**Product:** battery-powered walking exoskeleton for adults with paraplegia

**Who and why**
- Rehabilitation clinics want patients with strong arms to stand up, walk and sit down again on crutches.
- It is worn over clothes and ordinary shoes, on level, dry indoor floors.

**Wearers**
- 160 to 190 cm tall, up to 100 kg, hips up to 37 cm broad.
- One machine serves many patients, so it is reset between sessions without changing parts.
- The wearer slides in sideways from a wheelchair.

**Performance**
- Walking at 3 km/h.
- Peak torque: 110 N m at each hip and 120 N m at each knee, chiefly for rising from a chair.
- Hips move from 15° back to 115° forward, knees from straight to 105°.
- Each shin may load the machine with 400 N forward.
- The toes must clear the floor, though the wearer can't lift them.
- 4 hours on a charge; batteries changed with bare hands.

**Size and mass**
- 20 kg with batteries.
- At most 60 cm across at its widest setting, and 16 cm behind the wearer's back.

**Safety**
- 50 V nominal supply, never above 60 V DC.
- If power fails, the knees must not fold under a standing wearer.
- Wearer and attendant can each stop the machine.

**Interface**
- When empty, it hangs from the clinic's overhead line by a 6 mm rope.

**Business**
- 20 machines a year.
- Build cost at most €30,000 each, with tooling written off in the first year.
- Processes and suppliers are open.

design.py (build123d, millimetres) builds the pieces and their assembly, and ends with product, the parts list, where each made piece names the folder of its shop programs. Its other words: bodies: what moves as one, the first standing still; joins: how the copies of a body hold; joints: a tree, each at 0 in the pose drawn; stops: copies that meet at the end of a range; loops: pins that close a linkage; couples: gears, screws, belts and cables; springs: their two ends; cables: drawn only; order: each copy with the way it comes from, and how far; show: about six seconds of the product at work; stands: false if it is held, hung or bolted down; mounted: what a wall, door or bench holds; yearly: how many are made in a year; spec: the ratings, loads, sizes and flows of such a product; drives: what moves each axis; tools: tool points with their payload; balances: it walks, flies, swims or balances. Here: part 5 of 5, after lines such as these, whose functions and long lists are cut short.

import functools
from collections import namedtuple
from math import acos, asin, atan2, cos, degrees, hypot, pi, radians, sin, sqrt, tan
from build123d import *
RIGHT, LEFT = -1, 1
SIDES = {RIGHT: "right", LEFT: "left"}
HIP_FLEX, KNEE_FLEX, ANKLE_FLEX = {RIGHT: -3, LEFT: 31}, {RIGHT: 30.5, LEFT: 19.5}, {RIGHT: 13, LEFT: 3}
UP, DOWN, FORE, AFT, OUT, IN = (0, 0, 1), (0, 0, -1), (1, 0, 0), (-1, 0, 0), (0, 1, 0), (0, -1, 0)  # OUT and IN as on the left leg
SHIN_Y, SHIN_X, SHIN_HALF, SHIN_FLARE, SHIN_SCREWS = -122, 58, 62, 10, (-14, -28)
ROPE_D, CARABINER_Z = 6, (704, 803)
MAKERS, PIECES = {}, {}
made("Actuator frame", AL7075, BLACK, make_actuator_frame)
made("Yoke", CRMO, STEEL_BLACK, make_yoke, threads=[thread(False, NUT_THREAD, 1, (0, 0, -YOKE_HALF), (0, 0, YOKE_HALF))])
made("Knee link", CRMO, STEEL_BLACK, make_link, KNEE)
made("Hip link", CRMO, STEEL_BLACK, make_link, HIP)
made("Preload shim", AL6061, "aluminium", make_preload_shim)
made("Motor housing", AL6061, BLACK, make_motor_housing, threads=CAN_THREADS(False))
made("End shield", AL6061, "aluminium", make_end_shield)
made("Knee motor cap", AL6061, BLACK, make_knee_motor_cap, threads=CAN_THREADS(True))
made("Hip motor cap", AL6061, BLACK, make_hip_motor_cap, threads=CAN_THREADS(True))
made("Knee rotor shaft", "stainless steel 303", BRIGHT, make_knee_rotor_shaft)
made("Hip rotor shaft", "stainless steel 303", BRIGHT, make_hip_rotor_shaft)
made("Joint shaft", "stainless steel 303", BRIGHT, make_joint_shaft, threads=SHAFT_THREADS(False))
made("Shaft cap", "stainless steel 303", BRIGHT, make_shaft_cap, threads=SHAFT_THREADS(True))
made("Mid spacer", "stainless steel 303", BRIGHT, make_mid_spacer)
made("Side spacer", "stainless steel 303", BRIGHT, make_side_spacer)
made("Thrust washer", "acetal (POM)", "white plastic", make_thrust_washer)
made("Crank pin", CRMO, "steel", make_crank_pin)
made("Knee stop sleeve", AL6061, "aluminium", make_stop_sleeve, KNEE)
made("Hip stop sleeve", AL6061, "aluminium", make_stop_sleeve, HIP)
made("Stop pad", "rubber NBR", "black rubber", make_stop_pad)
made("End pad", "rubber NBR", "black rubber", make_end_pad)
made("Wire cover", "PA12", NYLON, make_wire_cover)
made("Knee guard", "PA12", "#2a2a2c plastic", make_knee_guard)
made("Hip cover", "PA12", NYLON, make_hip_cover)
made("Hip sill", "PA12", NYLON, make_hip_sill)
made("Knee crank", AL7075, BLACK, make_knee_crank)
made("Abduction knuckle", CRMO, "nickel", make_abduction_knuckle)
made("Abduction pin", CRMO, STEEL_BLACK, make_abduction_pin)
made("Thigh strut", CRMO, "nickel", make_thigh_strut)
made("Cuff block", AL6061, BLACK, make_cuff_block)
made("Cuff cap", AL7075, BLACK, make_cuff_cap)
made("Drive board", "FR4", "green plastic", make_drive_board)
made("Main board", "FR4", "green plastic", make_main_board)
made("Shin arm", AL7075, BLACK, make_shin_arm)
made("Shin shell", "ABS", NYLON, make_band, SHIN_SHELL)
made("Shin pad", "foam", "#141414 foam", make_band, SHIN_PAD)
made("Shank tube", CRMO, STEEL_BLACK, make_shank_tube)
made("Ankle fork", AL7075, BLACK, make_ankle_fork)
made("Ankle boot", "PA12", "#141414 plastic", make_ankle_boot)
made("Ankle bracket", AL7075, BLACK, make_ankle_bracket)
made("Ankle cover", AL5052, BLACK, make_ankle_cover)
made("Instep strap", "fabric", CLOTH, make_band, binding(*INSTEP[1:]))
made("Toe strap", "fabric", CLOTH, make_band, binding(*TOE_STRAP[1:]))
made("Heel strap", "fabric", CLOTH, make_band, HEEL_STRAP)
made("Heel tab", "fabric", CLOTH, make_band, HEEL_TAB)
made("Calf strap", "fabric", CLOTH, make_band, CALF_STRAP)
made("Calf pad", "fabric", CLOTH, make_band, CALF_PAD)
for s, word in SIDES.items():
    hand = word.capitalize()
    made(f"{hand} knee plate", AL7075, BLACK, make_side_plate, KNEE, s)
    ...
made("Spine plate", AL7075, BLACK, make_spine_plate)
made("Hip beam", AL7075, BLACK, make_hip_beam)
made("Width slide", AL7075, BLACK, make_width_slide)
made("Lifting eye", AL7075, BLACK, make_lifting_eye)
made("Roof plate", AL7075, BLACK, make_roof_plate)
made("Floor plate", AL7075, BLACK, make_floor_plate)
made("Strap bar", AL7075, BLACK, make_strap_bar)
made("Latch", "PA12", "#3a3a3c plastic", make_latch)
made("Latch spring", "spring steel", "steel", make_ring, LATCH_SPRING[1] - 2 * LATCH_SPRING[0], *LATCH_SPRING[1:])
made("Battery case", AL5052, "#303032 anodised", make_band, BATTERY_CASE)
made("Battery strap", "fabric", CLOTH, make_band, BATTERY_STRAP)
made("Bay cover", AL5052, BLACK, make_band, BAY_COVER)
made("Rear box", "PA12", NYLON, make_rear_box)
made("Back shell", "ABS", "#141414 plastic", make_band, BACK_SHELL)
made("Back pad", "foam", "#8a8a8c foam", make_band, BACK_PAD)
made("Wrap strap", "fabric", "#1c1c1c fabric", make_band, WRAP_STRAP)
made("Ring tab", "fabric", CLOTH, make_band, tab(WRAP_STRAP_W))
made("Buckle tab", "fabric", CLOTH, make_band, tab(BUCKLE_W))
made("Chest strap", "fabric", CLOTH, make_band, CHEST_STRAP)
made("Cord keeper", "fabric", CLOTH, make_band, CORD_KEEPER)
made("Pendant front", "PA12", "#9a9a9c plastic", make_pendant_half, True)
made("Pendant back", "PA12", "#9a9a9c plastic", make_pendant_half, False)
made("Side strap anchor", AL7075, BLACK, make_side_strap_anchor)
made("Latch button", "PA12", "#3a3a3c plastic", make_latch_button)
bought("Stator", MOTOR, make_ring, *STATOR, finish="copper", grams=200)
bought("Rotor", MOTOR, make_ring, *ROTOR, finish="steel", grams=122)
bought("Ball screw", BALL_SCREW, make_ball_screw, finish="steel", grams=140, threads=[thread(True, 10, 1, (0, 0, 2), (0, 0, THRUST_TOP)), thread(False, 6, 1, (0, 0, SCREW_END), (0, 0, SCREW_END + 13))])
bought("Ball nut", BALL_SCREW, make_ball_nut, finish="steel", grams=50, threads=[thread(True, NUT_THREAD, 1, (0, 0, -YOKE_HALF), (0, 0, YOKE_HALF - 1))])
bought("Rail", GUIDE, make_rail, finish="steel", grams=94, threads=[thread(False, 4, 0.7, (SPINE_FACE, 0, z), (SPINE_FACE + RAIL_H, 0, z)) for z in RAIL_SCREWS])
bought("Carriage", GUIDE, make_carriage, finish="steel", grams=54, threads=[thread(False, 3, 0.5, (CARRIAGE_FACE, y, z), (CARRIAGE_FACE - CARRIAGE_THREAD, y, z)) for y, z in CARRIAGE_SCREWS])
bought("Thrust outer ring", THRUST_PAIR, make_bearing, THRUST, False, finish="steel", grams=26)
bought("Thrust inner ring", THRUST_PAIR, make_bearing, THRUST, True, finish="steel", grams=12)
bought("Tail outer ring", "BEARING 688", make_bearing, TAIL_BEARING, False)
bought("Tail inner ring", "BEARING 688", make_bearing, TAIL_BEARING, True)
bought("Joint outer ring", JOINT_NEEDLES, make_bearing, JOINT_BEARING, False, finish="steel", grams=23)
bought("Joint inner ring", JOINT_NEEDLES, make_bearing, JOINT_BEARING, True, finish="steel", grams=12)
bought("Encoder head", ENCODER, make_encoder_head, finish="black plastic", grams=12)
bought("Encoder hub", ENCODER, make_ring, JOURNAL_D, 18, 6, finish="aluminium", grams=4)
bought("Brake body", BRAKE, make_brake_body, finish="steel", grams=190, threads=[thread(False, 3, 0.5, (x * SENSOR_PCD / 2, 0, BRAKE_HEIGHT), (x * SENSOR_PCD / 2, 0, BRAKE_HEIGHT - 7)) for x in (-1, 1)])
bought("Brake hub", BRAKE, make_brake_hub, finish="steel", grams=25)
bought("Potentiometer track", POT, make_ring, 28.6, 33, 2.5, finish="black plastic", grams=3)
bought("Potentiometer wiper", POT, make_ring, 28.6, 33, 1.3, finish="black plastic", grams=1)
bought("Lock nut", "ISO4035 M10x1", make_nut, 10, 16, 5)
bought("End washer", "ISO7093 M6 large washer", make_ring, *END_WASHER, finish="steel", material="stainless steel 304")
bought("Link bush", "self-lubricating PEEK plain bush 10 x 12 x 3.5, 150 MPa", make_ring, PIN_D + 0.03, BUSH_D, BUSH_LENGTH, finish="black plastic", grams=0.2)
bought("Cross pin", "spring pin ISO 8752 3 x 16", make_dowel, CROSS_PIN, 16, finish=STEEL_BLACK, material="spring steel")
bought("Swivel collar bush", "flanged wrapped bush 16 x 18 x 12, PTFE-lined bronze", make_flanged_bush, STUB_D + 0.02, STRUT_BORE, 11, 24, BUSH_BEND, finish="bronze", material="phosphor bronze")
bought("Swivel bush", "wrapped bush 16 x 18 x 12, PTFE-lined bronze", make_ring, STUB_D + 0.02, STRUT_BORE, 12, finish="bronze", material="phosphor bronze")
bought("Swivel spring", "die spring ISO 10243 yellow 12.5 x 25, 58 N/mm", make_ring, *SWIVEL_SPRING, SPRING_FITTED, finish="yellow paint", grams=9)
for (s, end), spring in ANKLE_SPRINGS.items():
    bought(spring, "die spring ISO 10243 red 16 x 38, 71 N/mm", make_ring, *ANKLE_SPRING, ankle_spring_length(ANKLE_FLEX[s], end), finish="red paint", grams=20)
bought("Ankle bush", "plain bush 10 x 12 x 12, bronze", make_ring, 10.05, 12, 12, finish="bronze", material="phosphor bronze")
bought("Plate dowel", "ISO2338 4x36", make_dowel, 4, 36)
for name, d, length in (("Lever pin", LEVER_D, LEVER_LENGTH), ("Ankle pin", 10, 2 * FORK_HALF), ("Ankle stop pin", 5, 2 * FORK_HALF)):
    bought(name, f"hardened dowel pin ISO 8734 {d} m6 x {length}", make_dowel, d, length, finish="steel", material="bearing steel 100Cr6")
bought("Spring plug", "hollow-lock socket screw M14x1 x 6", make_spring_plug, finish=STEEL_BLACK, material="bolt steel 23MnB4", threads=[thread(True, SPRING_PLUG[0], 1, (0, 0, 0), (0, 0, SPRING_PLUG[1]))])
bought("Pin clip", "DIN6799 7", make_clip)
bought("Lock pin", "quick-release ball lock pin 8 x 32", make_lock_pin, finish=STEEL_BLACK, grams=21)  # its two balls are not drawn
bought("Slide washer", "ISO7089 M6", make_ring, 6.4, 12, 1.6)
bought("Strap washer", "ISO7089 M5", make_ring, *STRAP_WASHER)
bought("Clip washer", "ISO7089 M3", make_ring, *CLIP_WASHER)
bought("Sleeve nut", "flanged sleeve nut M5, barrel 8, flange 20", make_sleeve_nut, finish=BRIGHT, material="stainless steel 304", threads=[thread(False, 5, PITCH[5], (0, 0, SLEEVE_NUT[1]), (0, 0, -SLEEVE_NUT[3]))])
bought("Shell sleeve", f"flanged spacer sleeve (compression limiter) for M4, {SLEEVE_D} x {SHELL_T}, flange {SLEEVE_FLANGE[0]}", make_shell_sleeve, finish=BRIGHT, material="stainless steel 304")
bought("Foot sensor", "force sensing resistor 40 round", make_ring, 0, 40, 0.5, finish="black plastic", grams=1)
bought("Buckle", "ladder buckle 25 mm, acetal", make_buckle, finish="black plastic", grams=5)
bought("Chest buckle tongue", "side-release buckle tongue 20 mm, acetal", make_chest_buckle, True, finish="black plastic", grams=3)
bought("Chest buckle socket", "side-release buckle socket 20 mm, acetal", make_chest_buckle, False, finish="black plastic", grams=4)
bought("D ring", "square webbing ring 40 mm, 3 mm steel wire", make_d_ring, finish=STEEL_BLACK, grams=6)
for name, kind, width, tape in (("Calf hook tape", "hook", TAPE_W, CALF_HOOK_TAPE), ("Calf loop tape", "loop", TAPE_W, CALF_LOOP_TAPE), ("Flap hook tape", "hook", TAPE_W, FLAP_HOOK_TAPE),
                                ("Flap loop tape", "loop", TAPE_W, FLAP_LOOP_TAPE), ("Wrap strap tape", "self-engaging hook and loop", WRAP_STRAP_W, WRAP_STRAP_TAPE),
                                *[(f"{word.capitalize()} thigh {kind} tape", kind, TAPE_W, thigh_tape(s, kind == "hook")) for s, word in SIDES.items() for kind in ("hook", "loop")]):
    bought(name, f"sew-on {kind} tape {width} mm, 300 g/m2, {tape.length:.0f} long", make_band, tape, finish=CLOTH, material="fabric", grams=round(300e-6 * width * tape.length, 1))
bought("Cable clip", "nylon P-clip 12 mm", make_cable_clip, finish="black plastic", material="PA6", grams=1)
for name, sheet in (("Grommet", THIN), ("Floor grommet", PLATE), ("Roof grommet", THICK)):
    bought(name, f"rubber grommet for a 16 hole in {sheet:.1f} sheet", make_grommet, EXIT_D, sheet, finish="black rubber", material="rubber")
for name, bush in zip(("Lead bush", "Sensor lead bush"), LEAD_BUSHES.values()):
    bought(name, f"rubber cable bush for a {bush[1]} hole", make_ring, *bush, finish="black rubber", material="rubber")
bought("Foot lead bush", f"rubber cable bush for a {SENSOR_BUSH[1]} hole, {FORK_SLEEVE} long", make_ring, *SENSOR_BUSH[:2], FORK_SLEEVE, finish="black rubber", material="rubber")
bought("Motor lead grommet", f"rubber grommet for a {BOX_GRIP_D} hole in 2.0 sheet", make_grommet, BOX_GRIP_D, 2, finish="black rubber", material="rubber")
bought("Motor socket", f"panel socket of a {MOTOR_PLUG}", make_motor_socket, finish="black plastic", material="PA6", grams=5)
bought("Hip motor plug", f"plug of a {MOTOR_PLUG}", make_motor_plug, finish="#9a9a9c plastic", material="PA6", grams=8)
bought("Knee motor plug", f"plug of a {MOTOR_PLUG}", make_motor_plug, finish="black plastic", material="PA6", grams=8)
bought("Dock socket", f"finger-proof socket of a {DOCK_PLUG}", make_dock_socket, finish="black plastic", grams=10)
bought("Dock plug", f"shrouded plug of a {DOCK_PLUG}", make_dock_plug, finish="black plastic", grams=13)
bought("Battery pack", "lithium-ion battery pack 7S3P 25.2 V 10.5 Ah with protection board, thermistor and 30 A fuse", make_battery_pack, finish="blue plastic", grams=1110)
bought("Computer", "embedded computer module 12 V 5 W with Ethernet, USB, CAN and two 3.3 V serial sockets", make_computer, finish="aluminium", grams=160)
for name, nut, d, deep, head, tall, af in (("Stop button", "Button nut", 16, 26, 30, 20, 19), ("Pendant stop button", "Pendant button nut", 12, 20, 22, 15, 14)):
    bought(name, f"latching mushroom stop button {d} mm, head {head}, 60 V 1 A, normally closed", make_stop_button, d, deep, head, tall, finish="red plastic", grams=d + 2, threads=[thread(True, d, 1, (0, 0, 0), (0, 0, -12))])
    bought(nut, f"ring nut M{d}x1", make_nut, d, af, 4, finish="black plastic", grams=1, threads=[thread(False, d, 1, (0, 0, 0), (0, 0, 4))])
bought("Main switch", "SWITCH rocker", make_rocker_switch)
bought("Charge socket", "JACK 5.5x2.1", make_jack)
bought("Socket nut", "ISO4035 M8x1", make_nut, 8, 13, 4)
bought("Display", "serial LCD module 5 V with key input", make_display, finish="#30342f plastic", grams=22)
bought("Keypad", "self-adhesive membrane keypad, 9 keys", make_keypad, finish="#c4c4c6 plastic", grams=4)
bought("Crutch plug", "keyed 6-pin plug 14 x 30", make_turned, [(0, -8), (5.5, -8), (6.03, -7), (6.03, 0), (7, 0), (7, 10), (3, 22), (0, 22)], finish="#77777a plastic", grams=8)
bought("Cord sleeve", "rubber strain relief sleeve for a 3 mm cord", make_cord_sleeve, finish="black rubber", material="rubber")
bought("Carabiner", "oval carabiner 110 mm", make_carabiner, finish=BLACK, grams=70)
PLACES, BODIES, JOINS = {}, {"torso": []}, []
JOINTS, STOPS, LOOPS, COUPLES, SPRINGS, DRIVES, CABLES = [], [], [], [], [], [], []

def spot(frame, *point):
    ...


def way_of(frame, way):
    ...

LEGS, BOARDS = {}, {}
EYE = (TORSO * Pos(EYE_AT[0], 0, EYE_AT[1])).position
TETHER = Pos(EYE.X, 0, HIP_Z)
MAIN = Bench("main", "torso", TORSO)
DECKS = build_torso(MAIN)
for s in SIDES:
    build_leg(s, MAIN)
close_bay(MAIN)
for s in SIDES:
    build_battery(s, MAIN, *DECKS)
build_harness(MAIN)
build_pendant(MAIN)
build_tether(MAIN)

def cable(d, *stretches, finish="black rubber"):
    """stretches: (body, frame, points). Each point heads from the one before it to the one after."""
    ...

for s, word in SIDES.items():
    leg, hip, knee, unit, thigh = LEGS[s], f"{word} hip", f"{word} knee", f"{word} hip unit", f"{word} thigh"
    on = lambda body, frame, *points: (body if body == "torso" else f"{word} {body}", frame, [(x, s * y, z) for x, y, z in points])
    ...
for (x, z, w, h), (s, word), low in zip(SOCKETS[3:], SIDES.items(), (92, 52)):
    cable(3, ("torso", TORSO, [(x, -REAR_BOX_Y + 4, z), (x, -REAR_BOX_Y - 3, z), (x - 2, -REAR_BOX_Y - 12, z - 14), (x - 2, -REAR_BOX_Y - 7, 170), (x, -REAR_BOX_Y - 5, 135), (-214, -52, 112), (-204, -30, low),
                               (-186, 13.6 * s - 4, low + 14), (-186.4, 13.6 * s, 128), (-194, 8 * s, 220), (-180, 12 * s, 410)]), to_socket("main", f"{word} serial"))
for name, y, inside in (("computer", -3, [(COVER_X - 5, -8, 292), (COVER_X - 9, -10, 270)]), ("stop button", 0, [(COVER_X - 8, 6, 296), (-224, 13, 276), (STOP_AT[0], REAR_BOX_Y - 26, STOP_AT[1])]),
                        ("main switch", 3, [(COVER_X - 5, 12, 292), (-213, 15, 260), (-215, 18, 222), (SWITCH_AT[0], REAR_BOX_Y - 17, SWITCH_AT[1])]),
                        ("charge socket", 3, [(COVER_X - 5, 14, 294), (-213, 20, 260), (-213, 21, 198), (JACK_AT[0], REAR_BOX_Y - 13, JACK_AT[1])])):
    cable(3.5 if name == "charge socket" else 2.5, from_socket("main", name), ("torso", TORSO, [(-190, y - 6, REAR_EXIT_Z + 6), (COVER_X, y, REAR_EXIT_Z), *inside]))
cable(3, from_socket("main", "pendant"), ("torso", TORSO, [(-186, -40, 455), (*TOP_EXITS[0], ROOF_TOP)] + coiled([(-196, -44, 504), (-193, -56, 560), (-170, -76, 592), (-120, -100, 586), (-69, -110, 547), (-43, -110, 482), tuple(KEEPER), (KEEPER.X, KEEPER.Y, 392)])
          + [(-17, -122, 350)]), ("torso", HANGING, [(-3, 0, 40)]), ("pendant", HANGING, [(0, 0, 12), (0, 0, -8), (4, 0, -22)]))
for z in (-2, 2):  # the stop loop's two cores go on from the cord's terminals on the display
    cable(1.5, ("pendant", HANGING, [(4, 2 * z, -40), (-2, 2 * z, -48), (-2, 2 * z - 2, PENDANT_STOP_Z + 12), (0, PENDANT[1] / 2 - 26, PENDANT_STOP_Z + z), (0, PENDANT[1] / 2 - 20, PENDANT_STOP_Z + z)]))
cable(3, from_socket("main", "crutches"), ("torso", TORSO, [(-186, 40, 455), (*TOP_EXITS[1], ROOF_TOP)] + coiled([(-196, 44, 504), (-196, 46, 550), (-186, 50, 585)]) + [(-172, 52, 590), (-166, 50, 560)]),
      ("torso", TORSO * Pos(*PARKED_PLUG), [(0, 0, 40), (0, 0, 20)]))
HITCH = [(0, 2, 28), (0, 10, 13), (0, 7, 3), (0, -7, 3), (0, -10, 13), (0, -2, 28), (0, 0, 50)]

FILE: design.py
cable(ROPE_D, ("torso", Pos(EYE), HITCH), ("torso", TETHER * Pos(0, 0, CARABINER_Z[0]), [(0, 0, -32), (0, 8, -2), (0, 0, 8.5), (0, -8, -2), (0, -4, -18)]), finish="#555555 fabric")

# ================================================================ A few strides: hip, knee and ankle of the leading leg, then of the other
GAIT = [((20, 22, 4), (8, 48, 0)), ((8, 22, 14), (38, 68, 6)), ((-3, 24, 14), (38, 14, 0))]


def stride(lead):
    for pose in GAIT:
        angles = dict(zip((lead, -lead), pose))
        yield {"move": {f"{SIDES[s]} {name}": angles[s][k] - start[s] for s in SIDES for k, (name, start) in enumerate((("hip", HIP_FLEX), ("knee", KNEE_FLEX), ("ankle", ANKLE_FLEX)))}, "seconds": 0.6}


SIT = {"move": {f"{SIDES[s]} {name}": angle - start[s] for s in SIDES for name, angle, start in (("hip", 95, HIP_FLEX), ("knee", 95, KNEE_FLEX))}, "seconds": 1.5}
REST = {"move": {f"{word} {name}": 0 for word in SIDES.values() for name in ("hip", "knee", "ankle")}, "seconds": 1.5}

def copies(piece):
    shape = MAKERS[piece]()
    return [place * shape for place in PLACES[piece]]


if __name__ == "__main__":
    assembly = Compound(children=[
        *copies("Actuator frame"),  # Actuator frame
        *copies("Yoke"),  # Yoke
        *copies("Knee link"),  # Knee link
        *copies("Hip link"),  # Hip link
        *copies("Preload shim"),  # Preload shim
        *copies("Motor housing"),  # Motor housing
        *copies("End shield"),  # End shield
        *copies("Knee motor cap"),  # Knee motor cap
        *copies("Hip motor cap"),  # Hip motor cap
        *copies("Knee rotor shaft"),  # Knee rotor shaft
        *copies("Hip rotor shaft"),  # Hip rotor shaft
        *copies("Joint shaft"),  # Joint shaft
        *copies("Shaft cap"),  # Shaft cap
        *copies("Mid spacer"),  # Mid spacer
        *copies("Side spacer"),  # Side spacer
        *copies("Thrust washer"),  # Thrust washer
        *copies("Crank pin"),  # Crank pin
        *copies("Knee stop sleeve"),  # Knee stop sleeve
        *copies("Hip stop sleeve"),  # Hip stop sleeve
        *copies("Stop pad"),  # Stop pad
        *copies("End pad"),  # End pad
        *copies("Wire cover"),  # Wire cover
        *copies("Knee guard"),  # Knee guard
        *copies("Hip cover"),  # Hip cover
        *copies("Hip sill"),  # Hip sill
        *copies("Knee crank"),  # Knee crank
        *copies("Abduction knuckle"),  # Abduction knuckle
        *copies("Abduction pin"),  # Abduction pin
        *copies("Thigh strut"),  # Thigh strut
        *copies("Cuff block"),  # Cuff block
        *copies("Cuff cap"),  # Cuff cap
        *copies("Drive board"),  # Drive board
        *copies("Main board"),  # Main board
        *copies("Shin arm"),  # Shin arm
        *copies("Shin shell"),  # Shin shell
        *copies("Shin pad"),  # Shin pad
        *copies("Shank tube"),  # Shank tube
        *copies("Ankle fork"),  # Ankle fork
        *copies("Ankle boot"),  # Ankle boot
        *copies("Ankle bracket"),  # Ankle bracket
        *copies("Ankle cover"),  # Ankle cover
        *copies("Instep strap"),  # Instep strap
        *copies("Toe strap"),  # Toe strap
        *copies("Heel strap"),  # Heel strap
        *copies("Heel tab"),  # Heel tab
        *copies("Calf strap"),  # Calf strap
        *copies("Calf pad"),  # Calf pad
        *copies("Right knee plate"),  # Right knee plate
        *copies("Right hip plate"),  # Right hip plate
        *copies("Right hip crank"),  # Right hip crank
        *copies("Right hip wedge"),  # Right hip wedge
        *copies("Right thigh block"),  # Right thigh block
        *copies("Right thigh box"),  # Right thigh box
        *copies("Right shank bracket"),  # Right shank bracket
        *copies("Right case cap"),  # Right case cap
        *copies("Right thigh cuff"),  # Right thigh cuff
        *copies("Right thigh sleeve"),  # Right thigh sleeve
        *copies("Right thigh pad"),  # Right thigh pad
        *copies("Right thigh strap"),  # Right thigh strap
        *copies("Right foot plate"),  # Right foot plate
        *copies("Right tread"),  # Right tread
        *copies("Right insole"),  # Right insole
        *copies("Right wrap flap"),  # Right wrap flap
        *copies("Right shoulder strap"),  # Right shoulder strap
        *copies("Right shoulder pad"),  # Right shoulder pad
        *copies("Right side strap"),  # Right side strap
        *copies("Right lifter strap"),  # Right lifter strap
        *copies("Left knee plate"),  # Left knee plate
        *copies("Left hip plate"),  # Left hip plate
        *copies("Left hip crank"),  # Left hip crank
        *copies("Left hip wedge"),  # Left hip wedge
        *copies("Left thigh block"),  # Left thigh block
        *copies("Left thigh box"),  # Left thigh box
        *copies("Left shank bracket"),  # Left shank bracket
        *copies("Left case cap"),  # Left case cap
        *copies("Left thigh cuff"),  # Left thigh cuff
        *copies("Left thigh sleeve"),  # Left thigh sleeve
        *copies("Left thigh pad"),  # Left thigh pad
        *copies("Left thigh strap"),  # Left thigh strap
        *copies("Left foot plate"),  # Left foot plate
        *copies("Left tread"),  # Left tread
        *copies("Left insole"),  # Left insole
        *copies("Left wrap flap"),  # Left wrap flap
        *copies("Left shoulder strap"),  # Left shoulder strap
        *copies("Left shoulder pad"),  # Left shoulder pad
        *copies("Left side strap"),  # Left side strap
        *copies("Left lifter strap"),  # Left lifter strap
        *copies("Spine plate"),  # Spine plate
        *copies("Hip beam"),  # Hip beam
        *copies("Width slide"),  # Width slide
        *copies("Lifting eye"),  # Lifting eye
        *copies("Roof plate"),  # Roof plate
        *copies("Floor plate"),  # Floor plate
        *copies("Strap bar"),  # Strap bar
        *copies("Side strap anchor"),  # Side strap anchor
        *copies("Latch button"),  # Latch button
        *copies("Latch"),  # Latch
        *copies("Latch spring"),  # Latch spring
        *copies("Battery case"),  # Battery case
        *copies("Battery strap"),  # Battery strap
        *copies("Bay cover"),  # Bay cover
        *copies("Rear box"),  # Rear box
        *copies("Back shell"),  # Back shell
        *copies("Back pad"),  # Back pad
        *copies("Wrap strap"),  # Wrap strap
        *copies("Ring tab"),  # Ring tab
        *copies("Buckle tab"),  # Buckle tab
        *copies("Chest strap"),  # Chest strap
        *copies("Cord keeper"),  # Cord keeper
        *copies("Pendant front"),  # Pendant front
        *copies("Pendant back"),  # Pendant back
        *copies("Stator"),  # Stator
        *copies("Rotor"),  # Rotor
        *copies("Ball screw"),  # Ball screw
        *copies("Ball nut"),  # Ball nut
        *copies("Rail"),  # Rail
        *copies("Carriage"),  # Carriage
        *copies("Thrust outer ring"),  # Thrust outer ring
        *copies("Thrust inner ring"),  # Thrust inner ring
        *copies("Tail outer ring"),  # Tail outer ring
        *copies("Tail inner ring"),  # Tail inner ring
        *copies("Joint outer ring"),  # Joint outer ring
        *copies("Joint inner ring"),  # Joint inner ring
        *copies("Encoder head"),  # Encoder head
        *copies("Encoder hub"),  # Encoder hub
        *copies("Brake body"),  # Brake body
        *copies("Brake hub"),  # Brake hub
        *copies("Potentiometer track"),  # Potentiometer track
        *copies("Potentiometer wiper"),  # Potentiometer wiper
        *copies("Lock nut"),  # Lock nut
        *copies("End washer"),  # End washer
        *copies("Link bush"),  # Link bush
        *copies("Cross pin"),  # Cross pin
        *copies("Swivel collar bush"),  # Swivel collar bush
        *copies("Swivel bush"),  # Swivel bush
        *copies("Swivel spring"),  # Swivel spring
        *copies("Ankle spring"),  # Ankle spring
        *copies("Rear ankle spring"),  # Rear ankle spring
        *copies("Long ankle spring"),  # Long ankle spring
        *copies("Short ankle spring"),  # Short ankle spring
        *copies("Ankle bush"),  # Ankle bush
        *copies("Plate dowel"),  # Plate dowel
        *copies("Lever pin"),  # Lever pin
        *copies("Ankle pin"),  # Ankle pin
        *copies("Ankle stop pin"),  # Ankle stop pin
        *copies("Spring plug"),  # Spring plug
        *copies("Pin clip"),  # Pin clip
        *copies("Lock pin"),  # Lock pin
        *copies("Slide washer"),  # Slide washer
        *copies("Strap washer"),  # Strap washer
        *copies("Clip washer"),  # Clip washer
        *copies("Sleeve nut"),  # Sleeve nut
        *copies("Shell sleeve"),  # Shell sleeve
        *copies("Foot sensor"),  # Foot sensor
        *copies("Buckle"),  # Buckle
        *copies("Chest buckle tongue"),  # Chest buckle tongue
        *copies("Chest buckle socket"),  # Chest buckle socket
        *copies("D ring"),  # D ring
        *copies("Calf hook tape"),  # Calf hook tape
        *copies("Calf loop tape"),  # Calf loop tape
        *copies("Flap hook tape"),  # Flap hook tape
        *copies("Flap loop tape"),  # Flap loop tape
        *copies("Wrap strap tape"),  # Wrap strap tape
        *copies("Right thigh hook tape"),  # Right thigh hook tape
        *copies("Right thigh loop tape"),  # Right thigh loop tape
        *copies("Left thigh hook tape"),  # Left thigh hook tape
        *copies("Left thigh loop tape"),  # Left thigh loop tape
        *copies("Cable clip"),  # Cable clip
        *copies("Grommet"),  # Grommet
        *copies("Floor grommet"),  # Floor grommet
        *copies("Roof grommet"),  # Roof grommet
        *copies("Motor lead grommet"),  # Motor lead grommet
        *copies("Lead bush"),  # Lead bush
        *copies("Sensor lead bush"),  # Sensor lead bush
        *copies("Foot lead bush"),  # Foot lead bush
        *copies("Motor socket"),  # Motor socket
        *copies("Hip motor plug"),  # Hip motor plug
        *copies("Knee motor plug"),  # Knee motor plug
        *copies("Dock socket"),  # Dock socket
        *copies("Dock plug"),  # Dock plug
        *copies("Battery pack"),  # Battery pack
        *copies("Computer"),  # Computer
        *copies("Stop button"),  # Stop button
        *copies("Button nut"),  # Button nut
        *copies("Pendant stop button"),  # Pendant stop button
        *copies("Pendant button nut"),  # Pendant button nut
        *copies("Main switch"),  # Main switch
        *copies("Charge socket"),  # Charge socket
        *copies("Socket nut"),  # Socket nut
        *copies("Display"),  # Display
        *copies("Keypad"),  # Keypad
        *copies("Crutch plug"),  # Crutch plug
        *copies("Cord sleeve"),  # Cord sleeve
        *copies("Carabiner"),  # Carabiner
        *copies("Flat screw M6x18"),  # Flat screw M6x18
        *copies("Flat screw M4x12"),  # Flat screw M4x12
        *copies("Button screw M4x14"),  # Button screw M4x14
        *copies("Button screw M3x8"),  # Button screw M3x8
        *copies("Cap screw M5x16"),  # Cap screw M5x16
        *copies("Cap screw M3x6"),  # Cap screw M3x6
        *copies("Button screw M6x12"),  # Button screw M6x12
        *copies("Set screw M4x5"),  # Set screw M4x5
        *copies("Cap screw M3x16"),  # Cap screw M3x16
        *copies("Set screw M3x3"),  # Set screw M3x3
        *copies("Flat screw M3x8"),  # Flat screw M3x8
        *copies("Button screw M3x14"),  # Button screw M3x14
        *copies("Cap screw M3x10"),  # Cap screw M3x10
        *copies("Insert M3"),  # Insert M3
        *copies("Flat screw M3x10"),  # Flat screw M3x10
        *copies("Button screw M3x4"),  # Button screw M3x4
        *copies("Button screw M3x6"),  # Button screw M3x6
        *copies("Button screw M3x6, thread lock"),  # Button screw M3x6, thread lock
        *copies("Cap screw M6x30"),  # Cap screw M6x30
        *copies("Cap screw M6x22"),  # Cap screw M6x22
        *copies("Cap screw M4x12"),  # Cap screw M4x12
        *copies("Cap screw M3x30"),  # Cap screw M3x30
        *copies("Cap screw M6x25"),  # Cap screw M6x25
        *copies("Cap screw M5x25"),  # Cap screw M5x25
        *copies("Button screw M4x8"),  # Button screw M4x8
        *copies("Tapping screw 2.9x9.5"),  # Tapping screw 2.9x9.5
        *copies("Button screw M3x30"),  # Button screw M3x30
        *copies("Button screw M5x12"),  # Button screw M5x12
        *copies("Button screw M5x30"),  # Button screw M5x30
        *copies("Cap screw M4x18"),  # Cap screw M4x18
        *copies("Button screw M4x6"),  # Button screw M4x6
        *copies("Cap screw M5x12"),  # Cap screw M5x12
        *copies("Flat screw M5x14"),  # Flat screw M5x14
        *copies("Button screw M4x10"),  # Button screw M4x10
        *copies("Button screw M5x10"),  # Button screw M5x10
        *copies("Button screw M5x8"),  # Button screw M5x8
    ])

product = {
    "name": "Powered walking exoskeleton",
    "yearly": 20,
    "pieces": PIECES,
    "bodies": BODIES,
    "joins": JOINS,
    "joints": JOINTS,
    "stops": STOPS,
    "loops": LOOPS,
    "couples": COUPLES,
    "springs": SPRINGS,
    "drives": DRIVES,
    "tools": [{"on": f"Shin shell-{k + 1}", "at": spot(LEGS[s].socket, 0, s * SHIN_Y, -70), "payload_kg": 6} for k, s in enumerate(SIDES)],  # the shank and foot of a 100 kg wearer
    "cables": CABLES,
    "order": MAIN.steps,
    "show": [*stride(LEFT), *stride(RIGHT), SIT, REST],
    "balances": True,  # its wearer does, with crutches
    "stands": False,
    "mounted": ["Carabiner-1", "Lifting eye-1"],  # it hangs by its rope from the safety line's carabiner
    "spec": {"grams": 20000, "volts": 50, "run_hours": 4, "loads": [
        *[{"joint": d["joint"], "newton_metres": d["peak"]} for d in DRIVES[:2]],
        {"on": "Shin shell-1", "newtons": 400, "way": way_of(LEGS[RIGHT].socket, FORE)}]},
}
